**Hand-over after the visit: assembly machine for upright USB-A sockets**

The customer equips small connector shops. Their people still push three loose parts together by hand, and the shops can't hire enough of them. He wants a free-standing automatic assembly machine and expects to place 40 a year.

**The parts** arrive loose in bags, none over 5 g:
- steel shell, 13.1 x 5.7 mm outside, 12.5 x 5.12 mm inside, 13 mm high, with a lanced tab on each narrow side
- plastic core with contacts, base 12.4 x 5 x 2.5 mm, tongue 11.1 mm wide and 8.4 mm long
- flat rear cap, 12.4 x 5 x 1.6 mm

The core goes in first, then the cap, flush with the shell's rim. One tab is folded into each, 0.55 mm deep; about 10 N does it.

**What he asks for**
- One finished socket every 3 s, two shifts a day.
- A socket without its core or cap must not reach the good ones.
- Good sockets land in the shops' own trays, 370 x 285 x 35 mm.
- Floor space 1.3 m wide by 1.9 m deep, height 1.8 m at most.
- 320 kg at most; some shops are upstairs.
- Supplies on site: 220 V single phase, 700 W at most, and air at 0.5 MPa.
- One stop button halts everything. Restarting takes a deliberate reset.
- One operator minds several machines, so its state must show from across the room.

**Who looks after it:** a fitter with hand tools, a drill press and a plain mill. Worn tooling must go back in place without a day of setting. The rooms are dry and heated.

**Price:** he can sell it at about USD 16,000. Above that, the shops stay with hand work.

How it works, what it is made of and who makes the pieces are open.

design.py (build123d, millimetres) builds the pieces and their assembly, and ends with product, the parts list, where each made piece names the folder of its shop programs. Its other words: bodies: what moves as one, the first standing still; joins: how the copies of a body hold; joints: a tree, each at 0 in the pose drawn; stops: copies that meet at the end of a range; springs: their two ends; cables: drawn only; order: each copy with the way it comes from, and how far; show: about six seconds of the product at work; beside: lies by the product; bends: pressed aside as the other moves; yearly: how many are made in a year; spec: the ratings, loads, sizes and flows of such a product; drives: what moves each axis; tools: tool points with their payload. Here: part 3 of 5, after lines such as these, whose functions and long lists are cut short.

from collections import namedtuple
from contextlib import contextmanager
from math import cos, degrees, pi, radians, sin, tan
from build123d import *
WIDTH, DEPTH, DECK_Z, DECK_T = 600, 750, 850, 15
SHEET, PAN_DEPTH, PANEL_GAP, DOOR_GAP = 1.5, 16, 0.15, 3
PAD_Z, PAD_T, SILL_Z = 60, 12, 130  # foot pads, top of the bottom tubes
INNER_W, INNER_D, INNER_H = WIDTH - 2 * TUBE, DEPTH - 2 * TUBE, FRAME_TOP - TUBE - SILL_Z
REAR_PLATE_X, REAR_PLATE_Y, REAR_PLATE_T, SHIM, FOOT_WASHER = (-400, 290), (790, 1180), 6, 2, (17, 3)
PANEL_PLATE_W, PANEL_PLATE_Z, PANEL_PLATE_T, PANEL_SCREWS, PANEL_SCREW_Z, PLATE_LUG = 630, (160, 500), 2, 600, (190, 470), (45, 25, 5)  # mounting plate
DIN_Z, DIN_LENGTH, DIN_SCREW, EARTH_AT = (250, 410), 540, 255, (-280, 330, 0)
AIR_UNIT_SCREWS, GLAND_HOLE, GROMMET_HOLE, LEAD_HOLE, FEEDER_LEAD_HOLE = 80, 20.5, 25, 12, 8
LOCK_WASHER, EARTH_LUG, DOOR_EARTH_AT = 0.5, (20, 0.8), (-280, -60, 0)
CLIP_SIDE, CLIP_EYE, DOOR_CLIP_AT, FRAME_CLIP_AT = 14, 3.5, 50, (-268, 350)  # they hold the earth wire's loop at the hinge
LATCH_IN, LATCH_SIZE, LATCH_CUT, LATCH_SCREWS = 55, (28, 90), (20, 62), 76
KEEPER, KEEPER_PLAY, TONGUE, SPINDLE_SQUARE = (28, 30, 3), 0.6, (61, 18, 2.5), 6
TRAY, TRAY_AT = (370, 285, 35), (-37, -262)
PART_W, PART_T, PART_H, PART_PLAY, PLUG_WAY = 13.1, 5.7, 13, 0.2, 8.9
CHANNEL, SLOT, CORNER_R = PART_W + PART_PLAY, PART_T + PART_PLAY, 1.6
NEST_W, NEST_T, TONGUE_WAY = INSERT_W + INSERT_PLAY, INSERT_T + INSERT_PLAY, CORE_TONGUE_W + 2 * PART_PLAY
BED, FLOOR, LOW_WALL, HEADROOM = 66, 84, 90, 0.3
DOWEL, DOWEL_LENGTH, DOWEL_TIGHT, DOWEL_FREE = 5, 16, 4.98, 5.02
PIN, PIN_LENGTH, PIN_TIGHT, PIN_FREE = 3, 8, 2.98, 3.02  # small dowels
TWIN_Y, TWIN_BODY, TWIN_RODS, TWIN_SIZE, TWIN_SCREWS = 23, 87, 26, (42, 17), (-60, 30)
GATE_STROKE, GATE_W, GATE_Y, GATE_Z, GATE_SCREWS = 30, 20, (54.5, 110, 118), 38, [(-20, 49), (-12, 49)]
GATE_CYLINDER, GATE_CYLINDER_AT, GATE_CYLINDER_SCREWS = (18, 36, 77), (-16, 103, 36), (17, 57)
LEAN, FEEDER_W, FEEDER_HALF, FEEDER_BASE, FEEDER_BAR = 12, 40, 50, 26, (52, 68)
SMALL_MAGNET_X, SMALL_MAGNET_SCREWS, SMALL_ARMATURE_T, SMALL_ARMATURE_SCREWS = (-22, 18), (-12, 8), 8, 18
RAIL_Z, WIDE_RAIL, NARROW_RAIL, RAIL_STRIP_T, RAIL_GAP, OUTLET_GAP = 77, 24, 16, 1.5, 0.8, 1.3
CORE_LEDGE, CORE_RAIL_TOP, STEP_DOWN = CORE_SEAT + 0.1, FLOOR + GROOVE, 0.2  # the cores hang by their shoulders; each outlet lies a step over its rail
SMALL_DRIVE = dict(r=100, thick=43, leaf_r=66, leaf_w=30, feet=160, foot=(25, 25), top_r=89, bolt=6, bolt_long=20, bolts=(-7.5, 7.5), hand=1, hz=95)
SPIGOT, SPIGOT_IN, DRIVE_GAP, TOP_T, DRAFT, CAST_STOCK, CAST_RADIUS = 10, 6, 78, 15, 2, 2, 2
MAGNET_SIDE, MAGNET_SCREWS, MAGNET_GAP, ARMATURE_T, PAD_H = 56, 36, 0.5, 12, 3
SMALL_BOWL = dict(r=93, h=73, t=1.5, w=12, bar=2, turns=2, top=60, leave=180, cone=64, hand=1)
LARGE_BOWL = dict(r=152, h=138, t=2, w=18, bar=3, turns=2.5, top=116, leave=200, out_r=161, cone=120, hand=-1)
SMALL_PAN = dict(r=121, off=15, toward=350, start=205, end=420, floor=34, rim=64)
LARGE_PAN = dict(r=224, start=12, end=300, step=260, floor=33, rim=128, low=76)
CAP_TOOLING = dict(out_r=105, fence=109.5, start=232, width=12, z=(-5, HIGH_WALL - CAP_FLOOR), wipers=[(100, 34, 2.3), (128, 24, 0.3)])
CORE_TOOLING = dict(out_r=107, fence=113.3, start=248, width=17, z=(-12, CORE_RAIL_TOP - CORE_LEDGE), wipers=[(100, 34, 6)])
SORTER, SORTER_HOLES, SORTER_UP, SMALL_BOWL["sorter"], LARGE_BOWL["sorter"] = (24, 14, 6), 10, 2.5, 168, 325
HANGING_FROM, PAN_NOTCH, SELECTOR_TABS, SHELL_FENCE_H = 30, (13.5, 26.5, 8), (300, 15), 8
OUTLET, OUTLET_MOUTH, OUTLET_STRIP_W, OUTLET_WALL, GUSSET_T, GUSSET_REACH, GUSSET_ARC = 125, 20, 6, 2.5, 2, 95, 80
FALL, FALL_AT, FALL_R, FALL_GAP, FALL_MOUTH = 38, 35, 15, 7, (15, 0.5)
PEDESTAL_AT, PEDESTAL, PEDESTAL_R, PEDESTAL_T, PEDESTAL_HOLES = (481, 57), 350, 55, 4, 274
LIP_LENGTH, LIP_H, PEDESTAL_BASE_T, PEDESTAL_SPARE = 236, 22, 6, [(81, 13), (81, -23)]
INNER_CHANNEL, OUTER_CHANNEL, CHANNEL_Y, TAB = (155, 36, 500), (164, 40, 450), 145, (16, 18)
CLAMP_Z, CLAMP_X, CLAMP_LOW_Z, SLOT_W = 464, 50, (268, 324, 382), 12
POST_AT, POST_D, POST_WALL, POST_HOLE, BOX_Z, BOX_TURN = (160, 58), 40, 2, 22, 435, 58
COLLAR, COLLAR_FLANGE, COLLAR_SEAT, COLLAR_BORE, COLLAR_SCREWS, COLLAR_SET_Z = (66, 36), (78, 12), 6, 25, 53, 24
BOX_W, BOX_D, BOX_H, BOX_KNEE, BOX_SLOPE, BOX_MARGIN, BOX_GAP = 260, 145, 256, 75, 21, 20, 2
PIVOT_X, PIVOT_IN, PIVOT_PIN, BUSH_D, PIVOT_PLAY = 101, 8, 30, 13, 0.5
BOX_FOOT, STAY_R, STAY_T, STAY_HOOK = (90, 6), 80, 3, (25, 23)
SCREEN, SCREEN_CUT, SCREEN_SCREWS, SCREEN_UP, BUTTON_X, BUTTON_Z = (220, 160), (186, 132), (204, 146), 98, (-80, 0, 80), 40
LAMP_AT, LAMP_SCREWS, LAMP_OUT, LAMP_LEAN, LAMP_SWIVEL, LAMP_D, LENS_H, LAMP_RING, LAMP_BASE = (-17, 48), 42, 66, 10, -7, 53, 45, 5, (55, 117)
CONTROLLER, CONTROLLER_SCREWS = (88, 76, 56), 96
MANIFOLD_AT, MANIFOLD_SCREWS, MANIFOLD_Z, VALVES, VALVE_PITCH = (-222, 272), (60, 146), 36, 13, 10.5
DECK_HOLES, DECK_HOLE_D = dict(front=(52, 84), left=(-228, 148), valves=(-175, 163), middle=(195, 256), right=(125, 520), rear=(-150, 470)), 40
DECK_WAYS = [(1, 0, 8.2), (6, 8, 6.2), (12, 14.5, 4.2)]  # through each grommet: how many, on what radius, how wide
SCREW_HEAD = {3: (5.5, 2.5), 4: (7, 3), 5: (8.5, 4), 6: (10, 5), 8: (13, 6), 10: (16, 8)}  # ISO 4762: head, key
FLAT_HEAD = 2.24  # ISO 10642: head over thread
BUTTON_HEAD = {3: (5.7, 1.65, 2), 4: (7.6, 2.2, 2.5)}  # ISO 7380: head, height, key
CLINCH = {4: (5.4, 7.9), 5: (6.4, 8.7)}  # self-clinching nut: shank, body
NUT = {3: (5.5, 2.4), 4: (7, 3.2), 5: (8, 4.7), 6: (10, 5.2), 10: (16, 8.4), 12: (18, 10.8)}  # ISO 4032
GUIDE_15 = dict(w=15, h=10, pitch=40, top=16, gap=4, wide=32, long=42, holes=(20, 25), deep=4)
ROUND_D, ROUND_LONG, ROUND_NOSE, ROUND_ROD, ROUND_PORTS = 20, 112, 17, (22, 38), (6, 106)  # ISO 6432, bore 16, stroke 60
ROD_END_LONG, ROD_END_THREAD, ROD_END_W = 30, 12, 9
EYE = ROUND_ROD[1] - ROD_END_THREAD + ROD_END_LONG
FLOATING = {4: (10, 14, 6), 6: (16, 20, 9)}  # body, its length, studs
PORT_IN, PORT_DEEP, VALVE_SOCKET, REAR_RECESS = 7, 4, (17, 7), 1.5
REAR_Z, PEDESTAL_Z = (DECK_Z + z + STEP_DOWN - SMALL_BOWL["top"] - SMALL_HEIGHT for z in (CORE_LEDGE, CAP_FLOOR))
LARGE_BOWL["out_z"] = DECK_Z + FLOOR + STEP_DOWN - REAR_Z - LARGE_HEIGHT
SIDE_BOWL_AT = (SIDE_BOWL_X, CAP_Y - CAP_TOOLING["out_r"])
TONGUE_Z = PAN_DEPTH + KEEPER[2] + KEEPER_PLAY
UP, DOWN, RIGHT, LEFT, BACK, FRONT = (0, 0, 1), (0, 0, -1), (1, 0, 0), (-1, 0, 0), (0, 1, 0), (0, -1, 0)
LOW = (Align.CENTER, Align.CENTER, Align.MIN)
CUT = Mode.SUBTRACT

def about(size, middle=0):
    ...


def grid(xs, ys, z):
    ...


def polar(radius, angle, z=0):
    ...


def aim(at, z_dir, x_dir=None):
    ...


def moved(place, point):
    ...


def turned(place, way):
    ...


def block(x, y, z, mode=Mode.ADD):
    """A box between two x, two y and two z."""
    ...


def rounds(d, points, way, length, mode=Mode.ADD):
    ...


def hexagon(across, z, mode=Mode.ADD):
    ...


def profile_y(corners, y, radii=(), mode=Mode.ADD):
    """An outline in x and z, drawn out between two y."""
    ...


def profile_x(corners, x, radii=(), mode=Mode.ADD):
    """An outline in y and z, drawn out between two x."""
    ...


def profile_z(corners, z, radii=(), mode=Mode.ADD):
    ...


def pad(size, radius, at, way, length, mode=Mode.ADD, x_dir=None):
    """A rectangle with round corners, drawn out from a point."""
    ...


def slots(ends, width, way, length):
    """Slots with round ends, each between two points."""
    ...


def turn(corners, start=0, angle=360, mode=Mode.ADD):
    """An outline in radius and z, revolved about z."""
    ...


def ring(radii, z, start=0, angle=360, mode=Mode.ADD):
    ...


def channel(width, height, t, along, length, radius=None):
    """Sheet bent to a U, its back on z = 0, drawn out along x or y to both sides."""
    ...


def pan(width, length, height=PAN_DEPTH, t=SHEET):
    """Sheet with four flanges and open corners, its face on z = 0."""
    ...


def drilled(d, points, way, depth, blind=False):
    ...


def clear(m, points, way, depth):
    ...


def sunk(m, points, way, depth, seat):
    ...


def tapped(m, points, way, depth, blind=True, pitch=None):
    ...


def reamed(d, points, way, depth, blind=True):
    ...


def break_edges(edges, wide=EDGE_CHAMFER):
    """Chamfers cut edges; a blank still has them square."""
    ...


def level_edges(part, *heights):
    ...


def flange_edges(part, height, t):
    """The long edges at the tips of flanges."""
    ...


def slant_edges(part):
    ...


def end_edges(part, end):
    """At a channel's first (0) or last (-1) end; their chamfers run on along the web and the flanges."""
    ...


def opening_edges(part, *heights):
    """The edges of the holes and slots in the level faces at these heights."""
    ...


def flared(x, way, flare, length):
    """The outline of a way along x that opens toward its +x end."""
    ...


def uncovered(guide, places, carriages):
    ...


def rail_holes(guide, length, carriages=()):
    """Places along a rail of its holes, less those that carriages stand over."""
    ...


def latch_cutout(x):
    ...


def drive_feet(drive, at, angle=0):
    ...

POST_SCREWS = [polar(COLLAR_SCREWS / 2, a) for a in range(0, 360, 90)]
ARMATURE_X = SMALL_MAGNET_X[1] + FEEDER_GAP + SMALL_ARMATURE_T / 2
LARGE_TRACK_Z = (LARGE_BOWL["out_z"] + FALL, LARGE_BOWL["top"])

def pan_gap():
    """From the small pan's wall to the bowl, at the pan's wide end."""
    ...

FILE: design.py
def make_small_pan_end():  # the selector passes over its low part, and the hanging cores through its notch
    high, low = SMALL_PAN["rim"] - SMALL_PAN["floor"] + SHEET, SMALL_BOWL["top"] - SMALL_BOWL["bar"] - SMALL_PAN["floor"] + SHEET
    with BuildPart() as part:
        profile_z([(0, 0), (pan_gap(), 0), (pan_gap(), low), (8, low), (8, high), (0, high)], (0, SHEET))
        block(PAN_NOTCH[:2], (low - PAN_NOTCH[2], low), (0, SHEET), CUT)
    return part.part


def make_large_pan_floor():
    tray, t = LARGE_PAN, LARGE_BOWL["t"]
    with BuildPart() as part:
        ring((LARGE_BOWL["r"] + 0.2, tray["r"] - t - 0.2), (0, t), tray["start"], tray["end"] - tray["start"])
        break_edges(level_edges(part, 0))
    return part.part


def make_large_pan_wall():
    tray, t = LARGE_PAN, LARGE_BOWL["t"]
    with BuildPart() as part:
        ring((tray["r"] - t, tray["r"]), (tray["floor"] - t, tray["rim"]), tray["start"], tray["end"] - tray["start"])
        ring((tray["r"] - t - 1, tray["r"] + 1), (tray["low"], tray["rim"]), tray["step"], tray["end"] - tray["step"] + 1, CUT)
        break_edges(part.edges().filter_by(GeomType.CIRCLE))
    return part.part


def make_large_pan_end():  # the outer track passes over its low part
    width, t = LARGE_PAN["r"] - LARGE_BOWL["r"] - 0.3, LARGE_BOWL["t"]
    high, low = LARGE_PAN["low"] - LARGE_PAN["floor"] + t, LARGE_TRACK_Z[0] - LARGE_PAN["floor"]
    with BuildPart() as part:
        profile_z([(0, 0), (width, 0), (width, low), (width - 24, low), (width - 24, high), (0, high)], (0, t))
    return part.part


OUTLET_ROOT = -0.15


def outlet(tooling, way):
    """Runs toward -x from the bowl's tangent; z = 0 is the selector's top. Its root lies against the wall, and its mouth is as wide as the selector's lane."""
    half, wall, z = tooling["width"] / 2, SMALL_BOWL["r"] + 0.1 - tooling["out_r"], tooling["z"]
    profile_z([(OUTLET_ROOT, wall), (OUTLET_ROOT, half), (-OUTLET, half), (-OUTLET, -half), (-45, -half), (-25, wall)], z)
    profile_z(flared((-OUTLET, 0), way, tooling["fence"] + 0.4 - tooling["out_r"] - way / 2, OUTLET_MOUTH), (0, z[1]), mode=CUT)


def make_cap_outlet():
    with BuildPart() as part:
        outlet(CAP_TOOLING, NEST_T)
    return part.part


def make_core_outlet():
    with BuildPart() as part:
        outlet(CORE_TOOLING, NEST_W)
        block((-OUTLET, 0), about(TONGUE_WAY), (FLOOR - CORE_LEDGE, 0), CUT)
    return part.part


def make_outlet_strip():  # keeps caps and cores down
    with BuildPart() as part:
        block((-OUTLET, -OUTLET_MOUTH), (-OUTLET_STRIP_W, 0), (0, RAIL_STRIP_T))
    return part.part


FALL_ROOF, FALL_TOP, FALL_FLOOR = PART_H + HEADROOM, FALL + FALL_GAP + OUTLET_WALL, -3
FALL_Y = (-CHANNEL / 2, CHANNEL / 2, LARGE_BOWL["out_r"] - LARGE_BOWL["r"] - 0.1)
FALL_LEAD = [(OUTLET_ROOT, FALL_Y[2] - FALL_MOUTH[1]), (-FALL_MOUTH[0], FALL_Y[1]), (OUTLET_ROOT, FALL_Y[1])]


def fall_outline(y):
    front, roof = -FALL_AT - FALL_GAP - OUTLET_WALL, FALL_ROOF + OUTLET_WALL
    corners = [(OUTLET_ROOT, FALL_FLOOR), (OUTLET_ROOT, FALL_TOP), (front, FALL_TOP), (front, roof), (-OUTLET, roof), (-OUTLET, FALL_FLOOR)]
    profile_y(corners, y, [(2, FALL_R + FALL_GAP + OUTLET_WALL), (3, 4.1)])


def make_shell_outlet(bevelled=True):  # a lying shell goes over the curve, lands on its mouth and runs on toward -x under the roof
    front, hood, relief = -FALL_AT - FALL_GAP, FALL_R - FALL_AT + 1, 2.6
    way = [(0, FALL), (-FALL_AT, FALL), (-FALL_AT, 0), (-OUTLET, 0), (-OUTLET, FALL_ROOF), (front, FALL_ROOF), (front, FALL + FALL_GAP), (hood, FALL + FALL_GAP), (hood + 2, FALL_TOP), (0, FALL_TOP)]
    with BuildPart() as part:
        fall_outline(FALL_Y[::2])
        profile_y(way, FALL_Y[:2], [(1, FALL_R), (6, FALL_R + FALL_GAP)], CUT)
        rounds(2 * relief, [(-FALL_AT, FALL_Y[0], relief)], BACK, CHANNEL, CUT)
        if bevelled:
            profile_z(FALL_LEAD, (FALL, FALL_TOP), mode=CUT)
    return part.part


def make_outlet_cheek():  # closes the shell outlet's side; a jam is cleared through its slot
    with BuildPart() as part:
        fall_outline((FALL_Y[0] - SHEET, FALL_Y[0]))
        slots([[(x, FALL_Y[0], PART_H / 2) for x in (10 - OUTLET, -FALL_AT - FALL_GAP / 2)]], 3, FRONT, SHEET)
    return part.part


def gusset(radius, out_r):
    """Lies under an outlet that runs toward -x, and leads its swing into the bowl's wall."""
    with BuildPart() as part:
        foot = polar(radius, 90 + degrees(GUSSET_ARC / radius))[:2]
        profile_z([(0, 0), (0, out_r), (-GUSSET_REACH, out_r), (-GUSSET_REACH, out_r - 6), foot], (0, GUSSET_T))
        Cylinder(radius + 0.1, GUSSET_T, align=LOW, mode=CUT)
    return part.part


def make_small_gusset():
    return gusset(SMALL_BOWL["r"], CAP_TOOLING["out_r"])


def make_large_gusset():
    return gusset(LARGE_BOWL["r"], LARGE_BOWL["out_r"])


# ---------------------------------------------------------------- pedestal
PEDESTAL_CORNERS = grid(about(PEDESTAL_HOLES), about(PEDESTAL_HOLES), 0)
SIDE_FEET = drive_feet(SMALL_DRIVE, (SIDE_BOWL_AT[0] - PEDESTAL_AT[0], SIDE_BOWL_AT[1] - PEDESTAL_AT[1]))
INNER_MID, OUTER_MID = PEDESTAL_Z - PEDESTAL_T - INNER_CHANNEL[2] / 2, PAD_Z + OUTER_CHANNEL[2] / 2


def make_pedestal_base():
    with BuildPart() as part:
        pad((PEDESTAL, PEDESTAL), PEDESTAL_R, (0, 0, 0), UP, PEDESTAL_BASE_T)
        break_edges(part.edges().filter_by(Plane.XY))
        clear(12, PEDESTAL_CORNERS, UP, PEDESTAL_BASE_T)
    return part.part


def make_pedestal_top():
    t, half, lip = PEDESTAL_T, PEDESTAL / 2, LIP_LENGTH / 2
    with BuildPart() as part:
        pad((PEDESTAL, PEDESTAL), PEDESTAL_R - 4, (0, 0, 0), UP, t)
        for side in (-1, 1):
            block(about(LIP_LENGTH + 2 * t), (side * (half - 2.5 * t), side * half), (0, t), CUT)
            block((side * (half - 2.5 * t), side * half), about(LIP_LENGTH + 2 * t), (0, t), CUT)
        channel(PEDESTAL, LIP_H, t, "x", LIP_LENGTH)
        channel(PEDESTAL, LIP_H, t, "y", LIP_LENGTH)
        for side in (-1, 1):
            corner = [(side * lip, LIP_H - 11), (side * lip, LIP_H), (side * (lip - 11), LIP_H)]
            profile_y(corner, about(PEDESTAL), mode=CUT)
            profile_x(corner, about(PEDESTAL), mode=CUT)
        drilled(18, PEDESTAL_CORNERS, UP, t)
        clear(10, [(*at, 0) for at in PEDESTAL_SPARE], UP, t)
        clear(6, SIDE_FEET, UP, t)
        for x in about(INNER_CHANNEL[0] - t):
            for y in about(2 * (CHANNEL_Y - TAB[1])):
                block(about(t + 0.6, x), about(TAB[0] + 0.6, y), (0, t), CUT)
        corners = level_edges(part, 0, t).filter_by(lambda edge: edge.geom_type == GeomType.CIRCLE or abs(edge.length - 2.5 * t) < 0.1)  # with the reliefs' outer sides
        break_edges(flange_edges(part, LIP_H, t) + slant_edges(part) + corners + opening_edges(part, t).filter_by(GeomType.LINE))
    return part.part


def make_inner_channel():  # y up
    width, depth, length = INNER_CHANNEL
    with BuildPart() as part:
        channel(width, depth, PEDESTAL_T, "y", length)
        for x in about(width - PEDESTAL_T):
            block(about(PEDESTAL_T, x), (length / 2, length / 2 + PEDESTAL_T - 0.5), about(TAB[0], TAB[1]))
        slots([((0, CLAMP_Z - 30 - INNER_MID, 0), (0, length / 2 - 45, 0))], SLOT_W, UP, PEDESTAL_T)
        clear(10, grid(about(2 * CLAMP_X), [z - INNER_MID for z in CLAMP_LOW_Z], 0), UP, PEDESTAL_T)
        break_edges(flange_edges(part, depth, PEDESTAL_T) + opening_edges(part, 0, PEDESTAL_T) + end_edges(part, 0))
    return part.part


def make_outer_channel():  # y up
    width, depth, length = OUTER_CHANNEL
    with BuildPart() as part:
        channel(width, depth, PEDESTAL_T, "y", length)
        slots([((x, 25 - length / 2, 0), (x, length / 2 - 42, 0)) for x in about(2 * CLAMP_X)], SLOT_W, UP, PEDESTAL_T)
        break_edges(flange_edges(part, depth, PEDESTAL_T) + opening_edges(part, 0) + end_edges(part, -1))
        clear(10, [(0, CLAMP_Z - OUTER_MID, 0)], UP, PEDESTAL_T)
    return part.part


# ---------------------------------------------------------------- post and control box
COLLAR_SET_ANGLES = (225, 315)


def make_post():
    with BuildPart() as part:
        ring((POST_D / 2 - POST_WALL, POST_D / 2), (0, BOX_Z - 2 * COLLAR_SEAT))
    return part.part


COLLAR_OUTSIDE = [(COLLAR_FLANGE[0] / 2, 0), (COLLAR_FLANGE[0] / 2, COLLAR_FLANGE[1] - 1), (COLLAR_FLANGE[0] / 2 - 1, COLLAR_FLANGE[1]), (COLLAR[0] / 2, COLLAR_FLANGE[1]), (COLLAR[0] / 2, COLLAR[1] - 1), (COLLAR[0] / 2 - 1, COLLAR[1])]
COLLAR_INSIDE = [(POST_D / 2 + 1, COLLAR[1]), (POST_D / 2 + 0.1, COLLAR[1] - 1), (POST_D / 2 + 0.1, COLLAR_SEAT), (COLLAR_BORE / 2, COLLAR_SEAT), (COLLAR_BORE / 2, 0)]


def make_post_collar():
    with BuildPart() as part:
        turn(COLLAR_OUTSIDE + COLLAR_INSIDE)
        sunk(5, [(x, y, COLLAR[1]) for x, y, _ in POST_SCREWS], DOWN, COLLAR[1], 9)
        for angle in COLLAR_SET_ANGLES:
            tapped(6, [polar(COLLAR[0] / 2, angle, COLLAR_SET_Z)], polar(-1, angle), (COLLAR[0] - POST_D) / 2 + 1, False)
    return part.part


BOX_BACK, BOX_FRONT = SHEET - BOX_D / 2, BOX_D / 2
BOX_BROW = BOX_FRONT - (BOX_H - BOX_KNEE) * tan(radians(BOX_SLOPE))
BOX_CORNERS = [(BOX_BACK, 0), (BOX_FRONT, 0), (BOX_FRONT, BOX_KNEE), (BOX_BROW, BOX_H), (BOX_BACK, BOX_H)]
BOX_RADII = [(n, 2 * SHEET) for n in (1, 2, 3)]
ON_SCREEN = Pos(0, BOX_FRONT, BOX_KNEE) * Rot(BOX_SLOPE, 0, 0) * aim((0, 0, SCREEN_UP), BACK, LEFT)
PIVOT_Y, BOX_DOOR = PIVOT_IN - BOX_D / 2, (BOX_W - 2 * (BOX_MARGIN + BOX_GAP), BOX_H - 2 * (BOX_MARGIN + BOX_GAP))
BUSH_LENGTH = BOX_MARGIN + BOX_GAP - SHEET - PIVOT_PLAY
BOX_SCREWS = [moved(Rot(0, 0, -BOX_TURN), point) for point in POST_SCREWS]
LAMP_HOLES = [polar(LAMP_SCREWS / 2, angle) for angle in (30, 150, 270)]


def make_box_shell():
    inside, knee, brow = about(BOX_W - 2 * SHEET), SHEET * tan(radians(BOX_SLOPE / 2)), SHEET * tan(radians(45 - BOX_SLOPE / 2))
    room = [(BOX_BACK, SHEET), (BOX_FRONT - SHEET, SHEET), (BOX_FRONT - SHEET, BOX_KNEE - knee), (BOX_BROW - brow, BOX_H - SHEET), (BOX_BACK, BOX_H - SHEET)]
    with BuildPart() as part:
        profile_x(BOX_CORNERS, inside, BOX_RADII)
        profile_x(room, inside, [(n, SHEET) for n in (1, 2, 3)], CUT)
        drilled(POST_HOLE, [(0, 0, 0)], UP, SHEET)
        clear(5, BOX_SCREWS, UP, SHEET)
        drilled(DOWEL + 0.3, [(PIVOT_X, PIVOT_Y, z) for z in (0, BOX_H - SHEET)], UP, SHEET)
        drilled(22.3, [(x, BOX_FRONT, BUTTON_Z) for x in BUTTON_X], FRONT, SHEET)  # IEC 60947-5-1 buttons
        pad(SCREEN_CUT, 2, moved(ON_SCREEN, (0, 0, 0)), turned(ON_SCREEN, DOWN), SHEET, CUT, RIGHT)
        drilled(CLINCH[4][0], [moved(ON_SCREEN, point) for point in grid(*map(about, SCREEN_SCREWS), 0)], turned(ON_SCREEN, DOWN), SHEET)
    return part.part


def make_box_foot():  # stiffens the box's bottom over the post; the door's stay swings into its notch
    with BuildPart() as part:
        block(about(BOX_FOOT[0]), (BOX_BACK + 0.1, BOX_FRONT - 2 * SHEET), (0, BOX_FOOT[1]))
        with Locations((PIVOT_X, PIVOT_Y, 0)):
            Cylinder(STAY_R + 2, BOX_FOOT[1], 90, rotation=(0, 0, 90), align=Align.MIN, mode=CUT)
        drilled(POST_HOLE, [(0, 0, 0)], UP, BOX_FOOT[1])
        tapped(5, BOX_SCREWS, UP, BOX_FOOT[1], False)
    return part.part


def make_door_stay():  # about the door's pivot, hook up; at 90 degrees the hook meets the box's foot
    t, (wide, high), door = STAY_T, STAY_HOOK, 2 * SHEET - PIVOT_IN
    with BuildPart() as part:
        profile_z([(2 * t, door), (STAY_R, door), (STAY_R, 15), (35, STAY_R), (2 * t, STAY_R)], (0, t))
        profile_y([(-t, 0), (2 * t, 0), (2 * t, t), (0, t), (0, high), (-t, high)], (STAY_R - wide, STAY_R), [(0, 2 * t), (3, t)])
    return part.part


def make_box_side():
    with BuildPart() as part:
        profile_z(BOX_CORNERS, (0, SHEET), BOX_RADII)
        break_edges(part.edges().filter_by(Plane.XY))
    return part.part


def make_box_lamp_side():
    with BuildPart() as part:
        add(make_box_side())
        drilled(CLINCH[5][0], [(LAMP_AT[0] + x, LAMP_AT[1] + y, 0) for x, y, _ in LAMP_HOLES], UP, SHEET)
        drilled(LEAD_HOLE, [(*LAMP_AT, 0)], UP, SHEET)
    return part.part


def make_box_frame():
    with BuildPart() as part:
        pad((BOX_W, BOX_H), 2, (0, 0, 0), UP, SHEET)
        pad((BOX_W - 2 * BOX_MARGIN, BOX_H - 2 * BOX_MARGIN), 1, (0, 0, 0), UP, SHEET, CUT)
        break_edges(part.edges().filter_by(Plane.XY))
    return part.part


def make_box_door():
    with BuildPart() as part:
        pan(*BOX_DOOR)
        latch_cutout(BOX_DOOR[0] / 2 - LATCH_IN)
        for side in (-1, 1):
            drilled(DOWEL + 0.3, [(-PIVOT_X, side * BOX_DOOR[1] / 2, PIVOT_IN)], (0, -side, 0), SHEET)
    return part.part

def make_hinge_bush():
    with BuildPart() as part:
        Cylinder(BUSH_D / 2, BUSH_LENGTH, align=LOW)
        reamed(DOWEL_TIGHT, [(0, 0, BUSH_LENGTH)], DOWN, BUSH_LENGTH, False)
    return part.part


# ---------------------------------------------------------------- standard parts
def make_screw(m, length):
    head, key = SCREW_HEAD[m]
    with BuildPart() as part:
        turn([(0, -length), (0.4 * m, -length), (m / 2, 0.1 * m - length), (m / 2, 0), (head / 2, 0), (head / 2, 0.9 * m), (0.45 * head, m), (0, m)])
        hexagon(key, (0.45 * m, m), CUT)
    return part.part


def make_button_screw(m, length):
    head, high, key = BUTTON_HEAD[m]
    with BuildPart() as part:
        turn([(0, -length), (m / 2, -length), (m / 2, 0), (head / 2, 0), (head / 2, 0.15 * high), (0.4 * head, 0.65 * high), (0.22 * head, high), (0, high)])
        hexagon(key, (0.35 * high, high), CUT)
    return part.part


def make_flat_screw(m, length):
    head = FLAT_HEAD * m / 2
    with BuildPart() as part:
        turn([(0, -length), (0.4 * m, -length), (m / 2, 0.1 * m - length), (m / 2, m / 2 - head), (head, 0), (0, 0)])
        hexagon(5, (-3, 0), CUT)
    return part.part


def make_set_screw(length):
    with BuildPart() as part:
        turn([(0, -length), (2.4, -length), (3, 0.6 - length), (3, 0), (0, 0)])
        hexagon(3, (-4, 0), CUT)
    return part.part


def make_nut(m, across=None, high=None):
    across, high = (across, high) if across else NUT[m]
    with BuildPart() as part:
        hexagon(across, (0, high))
        edge = 0.06 * across
        turn([(m / 2, 0), (across / 2, 0), (0.6 * across, edge), (0.6 * across, high - edge), (across / 2, high), (m / 2, high)], mode=Mode.INTERSECT)
    return part.part


def make_dome_nut():
    with BuildPart() as part:
        hexagon(18, (0, 9.6))
        rounds(17, [(0, 0, 0)], UP, 15.5)
        with Locations((0, 0, 15.5)):
            Sphere(8.5, arc_size1=0, align=LOW)
        rounds(12, [(0, 0, 0)], UP, 14.4, CUT)
    return part.part


def make_large_washer():
    with BuildPart() as part:
        ring((5.25, 15), (0, 2.5))
    return part.part


def make_dowel(length, d=DOWEL):
    with BuildPart() as part:
        Cylinder(d / 2, length, align=LOW)
        chamfer(part.edges().filter_by(GeomType.CIRCLE), d / 10)
    return part.part


def make_diamond_pin():  # the second of a pair: its upper half bears only toward +y and -y
    r = DOWEL / 2
    with BuildPart() as part:
        add(make_dowel(DOWEL_LENGTH))
        for side in (-1, 1):
            profile_z([(side * x, y) for x, y in ((0.7, -r), (r, -r), (r, r), (0.7, r), (2, 0))], (DOWEL_LENGTH / 2, DOWEL_LENGTH), mode=CUT)
    return part.part


def make_clinch_nut(m):
    shank, body = CLINCH[m]
    with BuildPart() as part:
        turn([(m / 2, -0.9), (shank / 2, -0.9), (shank / 2, 0), (body / 2, 0), (body / 2, 2), (m / 2, 2)])
    return part.part


def make_levelling_foot():
    with BuildPart() as part:
        turn([(0, 0), (30, 0), (30, 8), (12, 18), (6, 18), (6, PAD_Z + 12), (0, PAD_Z + 12)])
        hexagon(17, (18, 26))
    return part.part


def make_rubber_foot(d, high):
    with BuildPart() as part:
        Cylinder(d / 2, high, align=LOW)
        fillet(part.edges().filter_by(GeomType.CIRCLE), 1.5)
        rounds(6, [(0, 0, high)], UP, 12)
        rounds(6, [(0, 0, 0)], UP, 9, CUT)
    return part.part


def grommet(hole, bore_d, panel, lip=2):
    with BuildPart() as part:
        r = hole / 2
        turn([(bore_d / 2, -lip), (r + lip, -lip), (r + lip, 0), (r, 0), (r, panel), (r + lip, panel), (r + lip, panel + lip), (bore_d / 2, panel + lip)])
    return part.part


def deck_ways():
    return [(polar(radius, 360 * n / count), d) for count, radius, d in DECK_WAYS for n in range(count)]


def make_deck_grommet():  # a skin shuts each way until a cable pierces it, and then grips and seals round it; the skins are left out
    with BuildPart() as part:
        add(grommet(DECK_HOLE_D, DECK_WAYS[0][2], DECK_T))
        for (x, y, _), d in deck_ways()[1:]:
            rounds(d, [(x, y, -2)], UP, DECK_T + 4, CUT)
    return part.part


def make_panel_grommet():
    return grommet(GROMMET_HOLE, GROMMET_HOLE - 7, SHEET, 1.2)


def make_post_grommet():
    return grommet(POST_HOLE, POST_HOLE - 4, DECK_T, 1.2)


def make_box_grommet():
    return grommet(POST_HOLE, POST_HOLE - 4, SHEET + BOX_FOOT[1], 1.2)


def make_small_grommet():
    return grommet(LEAD_HOLE, 7, SHEET)


def make_cord_grip():
    return grommet(LEAD_HOLE, 6, SHEET)


def make_feeder_grommet():
    return grommet(FEEDER_LEAD_HOLE, 5, SHEET, 1.2)


def make_cable_clip():  # its eye runs along x
    with BuildPart() as part:
        pad((CLIP_SIDE, CLIP_SIDE), 2, (0, 0, 0), UP, 1.5)
        block(about(6), about(6), (0, 2 * CLIP_EYE))
        rounds(3, [(-3, 0, CLIP_EYE)], RIGHT, 6, CUT)
    return part.part


def make_lock_washer():  # DIN 6798 A, M4
    with BuildPart() as part:
        ring((2.15, 4), (0, LOCK_WASHER))
    return part.part


def make_earth_stud():  # self-clinching, M4 x 8; its head lies flush with the sheet's far face
    with BuildPart() as part:
        Cylinder(2, 8, align=LOW)
    return part.part


def make_shim_pack():
    with BuildPart() as part:
        ring((3.3, 12.5), (0, SHIM))
    return part.part


def make_foot_washer():
    with BuildPart() as part:
        ring((3.2, FOOT_WASHER[0] / 2), (0, FOOT_WASHER[1]))
    return part.part


def make_earth_lug():  # its barrel points along x
    with BuildPart() as part:
        rounds(8, [(0, 0, 0)], UP, EARTH_LUG[1])
        block((0, 10), about(4), (0, EARTH_LUG[1]))
        rounds(5, [(EARTH_LUG[0], 0, 2.5)], LEFT, EARTH_LUG[0] - 8)
        rounds(4.3, [(0, 0, 0)], UP, EARTH_LUG[1], CUT)
    return part.part


def make_mains_plug():  # three flat pins, 10 A; it lies on z = 0 and its cord leaves toward -y
    with BuildPart() as part:
        pad((36, 34), 8, (0, 17, 0), UP, 26)
        rounds(14, [(0, 0, 13)], FRONT, 22)
        for x, z in ((-7, 8), (7, 8), (0, 18)):
            block(about(1.5, x), (34, 52), about(6.4, z))
    return part.part


def make_mains_gland():
    with BuildPart() as part:
        turn([(4.5, -10), (10, -10), (10, 0), (11.5, 0), (11.5, 18), (8, 24), (4.5, 24)])
        hexagon(24, (0, 5))
        rounds(9, [(0, 0, -10)], UP, 34, CUT)
    return part.part


# ---------------------------------------------------------------- guides and cylinders
def rail_section(guide, length, play, mode=Mode.ADD):
    w, h = guide["w"] / 2 + play, guide["h"]
    side = [(w, -play), (w, 0.5 * h), (w - 1, 0.6 * h), (w - 1, 0.7 * h), (w, 0.8 * h), (w, h + play)]
    profile_x(side + [(-y, z) for y, z in side[::-1]], about(length), mode=mode)


def make_rail(guide, length):
    with BuildPart() as part:
        rail_section(guide, length, 0)
        holes = grid(rail_holes(guide, length), [0], guide["h"])
        rounds(3.5, holes, DOWN, guide["h"], CUT)
        rounds(6, holes, DOWN, 4.5, CUT)
    return part.part


def make_carriage(guide):
    with BuildPart() as part:
        block(about(guide["long"] - 13), about(guide["wide"]), (guide["gap"], guide["top"]))
        block(about(guide["long"]), about(guide["wide"] - 1), (guide["gap"], guide["top"] - 0.5))  # end caps with wipers
        rail_section(guide, guide["long"], 0.05, CUT)
        rounds(3, grid(*map(about, guide["holes"]), guide["top"]), DOWN, guide["deep"] + 0.5, CUT)
    return part.part


def compact_ports(cylinder):
    return grid([0], [cylinder["side"] / 2], -PORT_IN) + grid([0], [cylinder["side"] / 2], PORT_IN - cylinder["long"])


def make_compact_body(cylinder):
    """The rod leaves by the face z = 0; the ports face +y."""
    side, long = cylinder["side"], cylinder["long"]
    corners = grid(about(cylinder["holes"]), about(cylinder["holes"]), -long)
    with BuildPart() as part:
        block(about(side), about(side), (-long, 0))
        chamfer(part.edges().filter_by(Axis.Z), side / 16)
        for x in about(side):
            for y in about(side / 4):
                block(about(4, x), about(2.4, y), (-long, 0), CUT)  # sensor grooves
        for z in (-16, 2 - long):
            block(about(1.8, side / 2 - 1.1), about(2.4, side / 8), (z, z + 14))  # reed switches
        rounds(cylinder["screw"] + 0.3, corners, UP, long, CUT)
        rounds(SCREW_HEAD[cylinder["screw"]][0] + 0.4, corners, UP, cylinder["sunk"], CUT)
        rounds(cylinder["rod"] + 0.1, [(0, 0, 0)], DOWN, long - (0 if cylinder["tail"] else 3), CUT)
        rounds(cylinder["bore"], [(0, 0, -long)], UP, REAR_RECESS, CUT)
        rounds(5, compact_ports(cylinder), FRONT, PORT_DEEP, CUT)
    return part.part


def make_compact_rod(cylinder):
    long, tail, top = cylinder["long"], cylinder["tail"], REAR_RECESS - cylinder["long"] - cylinder["stroke"]
    with BuildPart() as part:
        rounds(cylinder["rod"], [(0, 0, cylinder["out"])], DOWN, cylinder["out"] + (-top if tail else long - 3.1))
        rounds(cylinder["thread"], [(0, 0, cylinder["out"])], DOWN, 10, CUT)
        if tail:  # through rod with a bumper, a stop nut and its lock nut
            rounds(tail + 3, [(0, 0, top)], DOWN, tail / 5)
            hexagon(tail, (top - 1.15 * tail, top - tail / 5))
            hexagon(0.6 * tail, (top - 1.4 * tail, top - 1.15 * tail))
            rounds(0.36 * tail, [(0, 0, top)], DOWN, 2 * tail)
    return part.part


def make_round_body():
    """The nose's shoulder is z = 0; the ports face +y."""
    with BuildPart() as part:
        r, cap = ROUND_D / 2, 12
        turn([(3.05, ROUND_NOSE), (7.2, ROUND_NOSE), (8, ROUND_NOSE - 1), (8, 0), (r, 0), (r, -cap), (8.7, -cap), (8.7, cap - ROUND_LONG), (r, cap - ROUND_LONG), (r, -ROUND_LONG), (8, -ROUND_LONG), (8, -ROUND_LONG - 16), (0, -ROUND_LONG - 16), (0, cap - ROUND_LONG), (3.05, cap - ROUND_LONG)])
        for z in (-30, 22 - ROUND_LONG):  # reed switches on their bands
            ring((8.6, 9.5), (z, z + 8))
            block((8, 15), about(6), (z - 4, z + 12))
        rounds(5, [(0, r, -z) for z in ROUND_PORTS], FRONT, PORT_DEEP, CUT)
    return part.part


def make_round_rod():
    with BuildPart() as part:
        rounds(6, [(0, 0, ROUND_ROD[1])], DOWN, ROUND_ROD[1] + ROUND_LONG - 12.1)
    return part.part


TWIN_PORTS = grid((-12, 12 - TWIN_BODY), [0], TWIN_SIZE[1])


def make_twin_body():
    """Lies on z = 0; the rods leave by the face x = 0."""
    wide, high = TWIN_SIZE
    with BuildPart() as part:
        block((-TWIN_BODY, 0), about(wide), (0, high))
        block((-TWIN_BODY, 0), about(3, -wide / 2), about(2.4, high / 2), CUT)
        block((-45, -22), about(5, -9), (high, high + 4))  # reed switches
        rounds(6.1, grid([0], about(18), high / 2), LEFT, TWIN_BODY - 5, CUT)
        holes = grid([TWIN_SCREWS[0]], about(TWIN_SCREWS[1]), high)
        rounds(4.3, holes, DOWN, high, CUT)
        rounds(7.4, holes, DOWN, 4, CUT)
        rounds(5, TWIN_PORTS, DOWN, PORT_DEEP, CUT)
    return part.part


def make_twin_rods():
    wide, high = TWIN_SIZE
    with BuildPart() as part:
        rounds(6, grid([TWIN_RODS], about(18), high / 2), LEFT, TWIN_RODS + TWIN_BODY - 5.1)
        block((TWIN_RODS, TWIN_RODS + 5), about(wide - 2), (1, high - 1))
        rounds(3, grid([TWIN_RODS + 5], about(16), high / 2), LEFT, 5, CUT)
    return part.part


GATE_PORTS = grid([0], (-8, 8 - GATE_CYLINDER[2]), GATE_CYLINDER[1] / 2)
GATE_PLATE_Y = GATE_Y[1] - GATE_CYLINDER_AT[1]
GATE_PLATE_HOLES = [(x - GATE_CYLINDER_AT[0], GATE_PLATE_Y, z - GATE_CYLINDER_AT[2]) for x, z in GATE_SCREWS]


def make_guided_body():
    """The rod and its guide rod leave by the face y = 0."""
    wide, high, long = GATE_CYLINDER
    with BuildPart() as part:
        block(about(wide), (-long, 0), about(high))
        rounds(4.1, [(0, 0, z) for z in about(16)], FRONT, long - 5, CUT)
        rounds(13, [(0, -long, -3)], BACK, 1.5, CUT)
        rounds(3.3, [(wide / 2, -y, 0) for y in GATE_CYLINDER_SCREWS], LEFT, wide, CUT)
        rounds(5, GATE_PORTS, DOWN, PORT_DEEP, CUT)
    return part.part


def make_guided_rods():
    wide, high, long = GATE_CYLINDER
    with BuildPart() as part:
        rounds(4, [(0, 2, z) for z in about(16)], FRONT, long - 3.1)
        block(about(wide), (2, GATE_PLATE_Y), about(high - 2))
        rounds(3, GATE_PLATE_HOLES, FRONT, 5, CUT)
    return part.part


def make_floating_joint(m):
    d, long, stud = FLOATING[m]
    with BuildPart() as part:
        rounds(m, [(0, 0, -stud)], UP, long + 2 * stud)
        rounds(d, [(0, 0, 0)], UP, 0.7 * long)
        hexagon(0.8 * d, (0.7 * long, long))
    return part.part


def make_rod_end():
    """The eye's bore runs along y, the shank points down."""
    with BuildPart() as part:
        rounds(18, [(0, -3.4, 0)], BACK, 6.8)
        rounds(9, [(0, -ROD_END_W / 2, 0)], BACK, ROD_END_W)
        turn([(0, -7), (3.3, -7), (5, -14), (5, -ROD_END_LONG), (0, -ROD_END_LONG)])
        hexagon(11, (-ROD_END_LONG, 5 - ROD_END_LONG))
        rounds(6.02, [(0, -ROD_END_W / 2, 0)], BACK, ROD_END_W, CUT)
        rounds(6, [(0, 0, -ROD_END_LONG)], UP, ROD_END_THREAD + 1, CUT)
    return part.part


def make_shock_absorber():  # z = 0 is its stop face; the plunger, 6 out when free, is left out
    with BuildPart() as part:
        turn([(0, 0), (3, 0), (3, 3), (4, 3), (4, 38), (2.8, 38), (2.8, 42), (0, 42)])
    return part.part


def make_flow_valve():
    with BuildPart() as part:
        rounds(5, [(0, 0, 0)], DOWN, 3.5)
        rounds(9.5, [(0, 0, 0)], UP, 12)
        rounds(8.6, [(0, 0, VALVE_SOCKET[1])], RIGHT, VALVE_SOCKET[0])
        hexagon(7, (12, 17))
        rounds(3, [(0, 0, 17)], UP, 5)
        rounds(6, [(0, 0, 22)], UP, 3)
        rounds(4.2, [(VALVE_SOCKET[0], 0, VALVE_SOCKET[1])], LEFT, 8, CUT)
    return part.part


def make_vacuum_elbow():
    with BuildPart() as part:
        rounds(5, [(0, 0, 0)], DOWN, 3.5)
        rounds(9.5, [(0, 0, 0)], UP, 12)
        rounds(8.6, [(0, 0, VALVE_SOCKET[1])], RIGHT, VALVE_SOCKET[0])
        rounds(4.2, [(VALVE_SOCKET[0], 0, VALVE_SOCKET[1])], LEFT, 8, CUT)
        rounds(2.5, [(VALVE_SOCKET[0], 0, VALVE_SOCKET[1])], LEFT, VALVE_SOCKET[0], CUT)
        rounds(3, [(0, 0, -3.5)], UP, VALVE_SOCKET[1] + 5.5, CUT)
    return part.part


def make_fibre_head(length, sleeve=0):
    with BuildPart() as part:
        rounds(3, [(0, 0, 0)], DOWN, length)
        if sleeve:
            rounds(2, [(0, 0, -length)], DOWN, sleeve)
        hexagon(5.5, (0, 2))
        rounds(3, [(0, 0, 2)], UP, 3)
    return part.part


VALVE_PORT_X, VALVE_TOP = (8, 22), 32


def valve_places(count):
    return [(n - (count - 1) / 2) * VALVE_PITCH for n in range(count)]


def make_valve_manifold(count, screws):
    with BuildPart() as part:
        block(about(screws[0] + 12), about(screws[1] + 12), (0, 14))
        for y in valve_places(count):
            block((-8, 36), about(10, y), (14, VALVE_TOP))  # spool
            block((-42, -8), about(9, y), (14, VALVE_TOP - 3))  # coils
        rounds(4.2, grid(VALVE_PORT_X, valve_places(count), VALVE_TOP), DOWN, 8, CUT)
        rounds(4.5, grid(*map(about, screws), 0), UP, 14, CUT)
        rounds(14, [(12, -screws[1] / 2 - 6, 7)], FRONT, 10)  # air inlet
        block((-20, -2), (-screws[1] / 2 - 14, -screws[1] / 2), (2, 12))  # multi-pole plug
    return part.part


def make_spacer():
    with BuildPart() as part:
        ring((2.15, 5), (0, MANIFOLD_Z))
    return part.part


# ---------------------------------------------------------------- magnets and electrics
MAGNET_H = DRIVE_GAP - 2 * PAD_H - SHIM - ARMATURE_T - MAGNET_GAP


def make_bowl_magnet():
    with BuildPart() as part:
        block(about(MAGNET_SIDE), about(MAGNET_SIDE), (0, 12))
        block(about(MAGNET_SIDE), about(30), (12, MAGNET_H))  # laminated E core
        pad((44, MAGNET_SIDE), 8, (0, 0, 16), UP, MAGNET_H - 22)  # potted coil
        rounds(6, grid(about(MAGNET_SCREWS), [0], 0), UP, 15, CUT)
    return part.part


def make_bowl_armature():
    with BuildPart() as part:
        block(about(MAGNET_SIDE), about(30), (0, ARMATURE_T))
        rounds(6, grid(about(MAGNET_SCREWS), [0], 0), UP, ARMATURE_T, CUT)
    return part.part


def make_feeder_magnet():
    with BuildPart() as part:
        block(SMALL_MAGNET_X, about(22), (FEEDER_BASE, FEEDER_BAR[0] - 4))
        pad((26, 32), 4, (sum(SMALL_MAGNET_X) / 2, 0, FEEDER_BASE), UP, FEEDER_BAR[0] - FEEDER_BASE - 2)
        rounds(4, grid(SMALL_MAGNET_SCREWS, [0], FEEDER_BASE), UP, 8, CUT)
    return part.part


def make_feeder_armature():
    with BuildPart() as part:
        block(about(SMALL_ARMATURE_T, ARMATURE_X), about(30), (FEEDER_BASE + 3, FEEDER_BAR[0]))
        rounds(4, grid([ARMATURE_X], about(SMALL_ARMATURE_SCREWS), FEEDER_BAR[0]), DOWN, 8, CUT)
    return part.part


def make_feeder_controller():
    wide, deep, high = CONTROLLER
    with BuildPart() as part:
        block(about(wide), about(deep), (0, high))
        chamfer(part.edges().filter_by(Axis.X).group_by(Axis.Z)[-1], 4)
        block(about(CONTROLLER_SCREWS + 10), about(deep - 20), (0, 2))
        for z in range(12, 48, 9):
            for y in about(deep):
                block(about(wide), about(2, y), (z, z + 2), CUT)  # cooling ribs
        block(about(60), about(56), (high - 0.6, high), CUT)
        rounds(4.5, grid(about(CONTROLLER_SCREWS), [0], 0), UP, 2, CUT)
        rounds(14, [(-wide / 2, -18, 36)], LEFT, 22)  # output plug
        rounds(10, [(-wide / 2, 18, 36)], LEFT, 10)  # supply
        block((-wide / 2 - 8, -wide / 2), (10, 26), (10, 18))  # terminals of the run input
    return part.part


def make_controller_plug():  # brings the run signal; it leaves toward +x
    with BuildPart() as part:
        profile_z([(0, -15), (14, -15), (24, -7), (36, -7), (36, 7), (24, 7), (14, 15), (0, 15)], about(15))
        fillet(part.edges().filter_by(Axis.Z).group_by(Axis.X)[-1], 3)
    return part.part


def make_controller_keypad():
    with BuildPart() as part:
        block(about(59.6), about(55.6), (0, 0.8))
        block((8, 24), (-22, 4), (0.8, 1.4))  # display
        rounds(7, grid((-20, -6), (-14, 2, 18), 0.8), UP, 0.6)
    return part.part


def make_din_rail():  # EN 60715 top hat, 35 x 7.5
    with BuildPart() as part:
        side = [(13.5, 0), (13.5, 6.5), (17.5, 6.5), (17.5, 7.5), (12.5, 7.5), (12.5, 1)]
        profile_x(side + [(-y, z) for y, z in side[::-1]], about(DIN_LENGTH))
        rounds(4.5, grid(about(2 * DIN_SCREW), [0], 0), UP, 1, CUT)
    return part.part


def terminals(wide, high, deep):
    """Odd ones below, even ones above."""
    count = int((wide - 2) // 8)
    return grid([(n - (count - 1) / 2) * 8 for n in range(count)], about(high - 15), 0.7 * deep)


def make_rail_device(wide, high, deep):
    """A housing that clips on the top-hat rail, with a row of terminals above and below."""
    with BuildPart() as part:
        block(about(wide), about(high), (4.5, 0.7 * deep))
        block(about(wide), about(high - 30), (4.5, deep))
        block(about(wide), about(35), (6.5, 7.5), CUT)
        block(about(wide), about(33.8), (4.5, 7.5), CUT)
        rounds(4, terminals(wide, high, deep), DOWN, 4, CUT)
    return part.part


def make_air_unit():
    """Toward -x: inlet, lockable valve, filter regulator, soft-start and dump valve with pressure switch. z = 0 is the wall, y up."""
    with BuildPart() as part:
        block(about(AIR_UNIT_SCREWS + 20), (0, 50), (0, 3))
        block(about(150), about(36), (3, 45))
        rounds(14, [(75, 0, 25)], RIGHT, 8)
        rounds(10, [(75, 0, 25)], RIGHT, 20)  # plug for the shop's hose
        rounds(6, [(95, 0, 25)], LEFT, 20, CUT)
        rounds(26, [(55, 0, 45)], UP, 14)  # shut-off knob
        rounds(36, [(10, -18, 25)], FRONT, 75)  # filter bowl
        rounds(30, [(10, 18, 29)], BACK, 38)  # regulator knob
        rounds(40, [(10, 0, 45)], UP, 16)  # gauge
        block((-44, -20), (-55, -18), (12, 38))  # dump valve's coil
        rounds(8.2, [(-75, 0, 25)], RIGHT, 12, CUT)
        rounds(6.2, [(-60, 18, 25)], FRONT, 10, CUT)  # branch to the sorters
        rounds(5.5, grid(about(AIR_UNIT_SCREWS), [40], 0), UP, 3, CUT)
    return part.part


def make_touch_screen():
    with BuildPart() as part:
        pad(SCREEN, 5, (0, 0, 0), UP, 6)
        block(about(154), about(86), (5.4, 6), CUT)
        pad((SCREEN_CUT[0] - 1, SCREEN_CUT[1] - 1), 3, (0, 0, 0), DOWN, 28)
        rounds(4.5, grid(*map(about, SCREEN_SCREWS), 0), UP, 6, CUT)
    return part.part


def make_button(head):
    with BuildPart() as part:
        turn([(0, -40), (9.5, -40), (9.5, -12), (11, -12), (11, 0), (14.5, 0), (14.5, 6), (10, 8), (10, 10), (head / 2, 10), (head / 2, 0.45 * head), (head / 3, 0.55 * head), (0, 0.55 * head)])
    return part.part


def make_latch_case():
    """The door's face is z = 0, its inside +z."""
    with BuildPart() as part:
        pad(LATCH_SIZE, 1.5, (0, 0, 0), DOWN, 3)
        pad((LATCH_CUT[0] - 0.6, LATCH_CUT[1] - 0.6), 1, (0, 0, 0), UP, TONGUE_Z - 0.1)
        block(about(17), (-28, 30), (-3, -2), CUT)
        block(about(16), (-9, 29.5), (-3, -2))  # pop-up handle
        rounds(4, grid([0], about(LATCH_SCREWS), 0), UP, 7)
        rounds(10.1, [(0, 0, TONGUE_Z)], DOWN, 12, CUT)
    return part.part


def make_latch_button():
    with BuildPart() as part:
        profile_x([(-27.5, -2), (-9.5, -2), (-9.5, -3), (-22, -5), (-27.5, -5)], about(16))
    return part.part


def make_latch_spindle():
    with BuildPart() as part:
        rounds(10, [(0, 0, TONGUE_Z)], DOWN, 11.9)
        block(about(SPINDLE_SQUARE), about(SPINDLE_SQUARE), (TONGUE_Z, TONGUE_Z + TONGUE[2] - 0.2))
        rounds(4, [(0, 0, TONGUE_Z + TONGUE[2])], DOWN, 10, CUT)
    return part.part


def make_hinge_half(pin):
    """Barrel along z over 30, with its leaf toward +x; the door's face is y = 5."""
    with BuildPart() as part:
        rounds(10, [(0, 0, 0)], UP, 30)
        block((0, 16), (2, 5), (0, 30))
        if pin:
            rounds(6, [(0, 0, 30)], UP, 20)
        else:
            rounds(6.1, [(0, 0, 30)], DOWN, 22, CUT)
    return part.part


ON_KNUCKLE = Pos(0, 0, LAMP_OUT) * Rot(0, 0, LAMP_SWIVEL)


def make_lamp_foot():
    """The box's side is z = 0; the knuckle's axis runs along x."""
    along = turned(ON_KNUCKLE, RIGHT)
    with BuildPart() as part:
        turn([(0, 0), (31, 0), (31, 6), (28, 9), (13, 9), (13, 28), (10, 30), (10, 33), (13, 35), (13, LAMP_OUT - 13), (0, LAMP_OUT - 13)])
        rounds(38, [moved(ON_KNUCKLE, (-18, 0, 0))], along, 36)
        rounds(18, [moved(ON_KNUCKLE, (15, 0, 0))], along, 3, CUT)
        rounds(9, [moved(ON_KNUCKLE, (15, 0, 0))], along, 2.5)  # clamp screw
        rounds(5.5, LAMP_HOLES, UP, 9, CUT)
        rounds(10, [(x, y, 9) for x, y, _ in LAMP_HOLES], DOWN, 3, CUT)
        rounds(9, [(0, 0, 0)], UP, LAMP_OUT - 16, CUT)
        rounds(18, [(0, 0, 0)], UP, 3, CUT)
    return part.part


def make_lamp_base():
    """The knuckle's middle is the origin."""
    with BuildPart() as part:
        low, top = LAMP_BASE
        turn([(0, 10), (11, 10), (11, low), (LAMP_D / 2 - 2, low), (LAMP_D / 2, low + 2), (LAMP_D / 2, top), (0, top)])
        rounds(38.1, [(-20, 0, 0)], RIGHT, 40, CUT)
    return part.part


def make_lamp_lens():
    with BuildPart() as part:
        r, ribs = LAMP_D / 2, 12
        step = LENS_H / ribs
        turn([(0, 0), *[(r - 0.25 * k, (n + k / 2) * step) for n in range(ribs) for k in (0, 1)], (r, LENS_H), (0, LENS_H)])
    return part.part


def make_lamp_ring():
    with BuildPart() as part:
        Cylinder(LAMP_D / 2, LAMP_RING, align=LOW)
    return part.part


def make_lamp_cap():
    with BuildPart() as part:
        Cylinder(LAMP_D / 2, 2 * LAMP_RING, align=LOW)
        fillet(part.edges().group_by(Axis.Z)[-1], 4)
    return part.part


def make_tray():
    wide, deep, high = TRAY
    with BuildPart() as part:
        with BuildSketch():
            RectangleRounded(wide - 40, deep - 40, 14)
        with BuildSketch(Plane.XY.offset(high)):
            RectangleRounded(wide - 18, deep - 18, 22)
        loft(ruled=True)
        pad((wide, deep), 31, (0, 0, high - 6), UP, 6)  # rolled rim
        fillet(part.faces().sort_by(Axis.Z)[-1].edges(), 3)
        with BuildSketch(Plane.XY.offset(2)):
            RectangleRounded(wide - 43, deep - 43, 12)
        with BuildSketch(Plane.XY.offset(high)):
            RectangleRounded(wide - 22, deep - 22, 20)
        loft(ruled=True, mode=CUT)
    return part.part


# ---------------------------------------------------------------- where each copy goes, in the order of assembly
# Screws in the feeders, the slides and the chute, and the floating joints, are set with medium thread locker, which is not listed
# Welded pieces are coated before anything bought goes on; the order fits some of these, such as clinch nuts, earlier
PLACES, BODIES, ORDER, JOINS, JOINTS, STOPS, DRIVES, SPRINGS, BENDS, ENDS = {}, {"frame": []}, [], [], [], [], [], [], [], {}
OPEN_STEPS, PASSAGES = [ORDER], {}
AIR = 0.5  # MPa


def against(way):
    return tuple(-k for k in way)


def tidy(point, digits=3):
    return [round(k, digits) + 0 for k in point]


def join(kind, one, *others):
    JOINS.extend([one, other, kind] for other in others)


class Station:
    """A place in the machine; what is fitted there is given in its coordinates."""

    def __init__(self, place=Pos(), body="frame"):
        self.place, self.body = place, body

    def at(self, place, body=None):
        return Station(self.place * place, body or self.body)

    def point(self, point):
        return tidy(moved(self.place, point))

    def way(self, way):
        return tidy(turned(self.place, way), 6)

    def copy(self, piece, place, body=None):
        PLACES.setdefault(piece, []).append(self.place * place)
        name = f"{piece}-{len(PLACES[piece])}"
        BODIES.setdefault(body or self.body, []).append(name)
        return name

    def step(self, names, way, travel, then=None):
        move = {"path": [self.way([k * travel for k in way]), *map(self.way, then)]} if then else {"from": self.way(way), "travel": travel}
        OPEN_STEPS[-1].append({"put": names, **move})
        return names

    def aside(self, names, move):
        """These copies are pushed off their places for the last step."""
        OPEN_STEPS[-1][-1]["aside"] = dict.fromkeys(names, self.way(move))

    def put(self, piece, place=Pos(), way=UP, travel=80, body=None, then=None):
        return self.step([self.copy(piece, place, body)], way, travel, then)[0]

    def put_all(self, piece, places, way=UP, travel=80, body=None, then=None):
        return self.step([self.copy(piece, place, body) for place in places], way, travel, then)

    def unit(self, parts, way=UP, travel=80):
        return self.step([self.copy(*part) for part in parts], way, travel)

    def screws(self, m, length, seats, way, body=None, kind="Screw", then=None):
        return self.put_all(f"{kind} M{m}x{length}", [aim(seat, against(way)) for seat in seats], against(way), length + (12 if then else 2), body, then)

    def nuts(self, m, seats, way, body=None, travel=12, then=None):
        return self.put_all(f"Nut M{m}", [aim(seat, way) for seat in seats], way, travel, body, then)

    @contextmanager
    def group(self, name, way=UP, travel=150, then=None):
        OPEN_STEPS.append([])
        yield
        steps = OPEN_STEPS.pop()
        OPEN_STEPS[-1].append({"group": name, "steps": steps})
        self.step([f"@{name}"], way, travel, then)

    def joint(self, name, kind, on, at, way, ends, **more):
        JOINTS.append({"name": name, "type": kind, "on": on, "moves": name, "at": self.point(at), "axis": self.way(way), "range": list(ends), **more})

    def leaf_spring(self, copy, body, foot, head):
        SPRINGS.append({"copy": copy, "from": ["frame", self.point(foot)], "to": [body, self.point(head)]})

    def air_axis(self, name, on, at, way, stroke, by, area, speed):
        self.joint(name, "slide", on, at, way, (0, stroke))
        DRIVES.append({"joint": name, "by": by, "rated": round(AIR * area), "peak": round(1.2 * AIR * area), "speed": speed})

    def valves(self, name, ports, out, hose, body=None, piece="Flow valve"):
        places = [aim(port, out, hose) for port in ports]
        self.put_all(piece, places, out, 8, body)
        for port, place in zip("AB", places):
            self.at(place, body).end(f"{name} {port}", (VALVE_SOCKET[0], 0, VALVE_SOCKET[1]), RIGHT)

    def pins(self, host, points, way=UP, piece="Small dowel", length=PIN_LENGTH):
        """Dowels that stand out of a piece by half their length."""
        join("press", host, *self.put_all(piece, [aim(point, way) * Pos(0, 0, -length / 2) for point in points], way, length))

    def pin_pair(self, host, points):
        """A round pin and a diamond pin, in line along x."""
        for piece, point in zip(("Dowel", "Diamond pin"), points):
            self.pins(host, [point], UP, piece, DOWEL_LENGTH)

    def fibre(self, name, at, way, piece="Short fibre head", travel=8):
        self.put(piece, aim(at, way), way, travel)
        self.end(f"{name} fibre", Vector(at) + Vector(way) * 5, way)

    def end(self, name, point, way):
        """Where a cable or tube leaves a part, and which way."""
        ENDS[name] = [self.body, self.point(point), self.way(way)]


def area(bore_d, rod_d=0):
    return pi / 4 * (bore_d**2 - rod_d**2)


def fit_compact_cylinder(s, name, piece, spec, at, way, ports, hose, screws, length, speed, valve="Flow valve"):
    place = aim(at, way, Vector(ports).cross(Vector(way)))
    with s.group(f"{name} cylinder", against(way), 45):
        by = s.unit([(piece, place), (f"{piece} rod", place, name)])
        s.put(f"Floating joint M{spec['thread']}", place * Pos(0, 0, spec["out"]), way, 15, name)
    s.screws(spec["screw"], length, [Vector(point) - Vector(way) * (spec["long"] - spec["sunk"]) for point in screws], way)
    s.valves(name, [moved(place, port) for port in compact_ports(spec)], ports, hose, piece=valve)
    s.at(place).end(f"{name} switches", (spec["side"] / 2 - 1, spec["side"] / 8, -spec["long"]), DOWN)
    s.air_axis(name, s.body, at, way, spec["stroke"], by, area(spec["bore"], spec["rod"] if spec["tail"] else 0), speed)


def fit_round_cylinder(s, name, at, way, hose, out, eye_axis, wall):
    """Through a wall, with its nut, a lock nut and the rod end; its rod is drawn out by out."""
    place = aim(at, way, Vector(UP).cross(Vector(way)))
    by = s.unit([("Round cylinder", place), ("Round cylinder rod", place * Pos(0, 0, out), name)], against(way), 45 + out)
    s.put("Nose nut", place * Pos(0, 0, wall), way, ROUND_ROD[1] + out - wall + 1)
    s.put("Thin nut M6", place * Pos(0, 0, out + EYE - ROD_END_LONG - 3), way, 16, name)
    s.put("Rod end", aim(moved(place, (0, 0, out + EYE)), way, Vector(eye_axis).cross(Vector(way))), way, ROD_END_THREAD + 1, name)
    s.valves(name, [moved(place, (0, ROUND_D / 2, -z)) for z in ROUND_PORTS], UP, hose)
    s.at(place).end(f"{name} switches", (13, 0, 18 - ROUND_LONG), DOWN)
    return by


def fit_guide(s, rail, carriage, guide, place, carriages, screws, body, way, shifts=()):
    """The carriages are pushed along the rail by each shift in turn, to reach the screws under them."""
    _, *running = s.unit([(rail, place), *[(carriage, place * Pos(x, 0, 0), body) for x in carriages]], way, 30)
    for shift in (0, *shifts):
        reached = uncovered(guide, screws, [x + shift for x in carriages])
        screws = [x for x in screws if x not in reached]
        s.screws(3, 10 if guide is GUIDE_15 else 8, [moved(place, (x, 0, guide["h"] - 4.5)) for x in reached], against(way))
        if shift:
            s.at(place).aside(running, (shift, 0, 0))


def fit_absorber(s, tip, way, face):
    """It is screwed in until its stop face gives the axis its place, and locked."""
    absorber = s.put("Shock absorber", aim(tip, way), way, 45)
    s.put("Thin nut M8", aim(Vector(tip) + Vector(way) * face, way), way, 45 - face)
    return absorber


def stop(joint, at, *between):
    STOPS.append({"joint": joint, "at": at, "between": list(between)})


def fit_latch(s, name, door):
    """On a door whose face is z = 0, about the latch's middle."""
    case, _, spindle = s.unit([("Latch", Pos()), ("Latch button", Pos()), ("Latch spindle", Pos(), name)], DOWN, 30)
    s.nuts(4, grid([0], about(LATCH_SCREWS), SHEET), UP)
    s.joint(name, "hinge", door, (0, 0, TONGUE_Z), UP, (0, 90), holds_by=[case, spindle])


def fit_tongue(s, name, *then):
    """From inside, by the opening that is still there."""
    s.put("Latch tongue", Pos(0, 0, TONGUE_Z), UP, 10, name, then)
    s.screws(4, 8, [(0, 0, TONGUE_Z + TONGUE[2])], DOWN, name, "Button screw", then)


FLOOR_LEVEL, ON_DECK = Station(), Station(Pos(0, 0, DECK_Z))
ON_PLATE = FLOOR_LEVEL.at(aim((INNER_W / 2 + PLATE_LUG[2], DEPTH / 2, 0), LEFT, FRONT))
RAIL_DEVICES = {  # place along the rail, rail, width, height, depth
    "Breaker": (-210, 1, 36, 82, 72),
    "Contactor": (-150, 1, 45, 82, 86),
    "Power supply": (-70, 1, 55, 90, 105),
    "Safety relay": (0, 1, 35, 100, 112),
    "Mains terminals": (110, 1, 120, 56, 50),
    "Sensor terminals": (-120, 0, 200, 56, 50),
    "Programmable controller": (110, 0, 182, 90, 86),
}
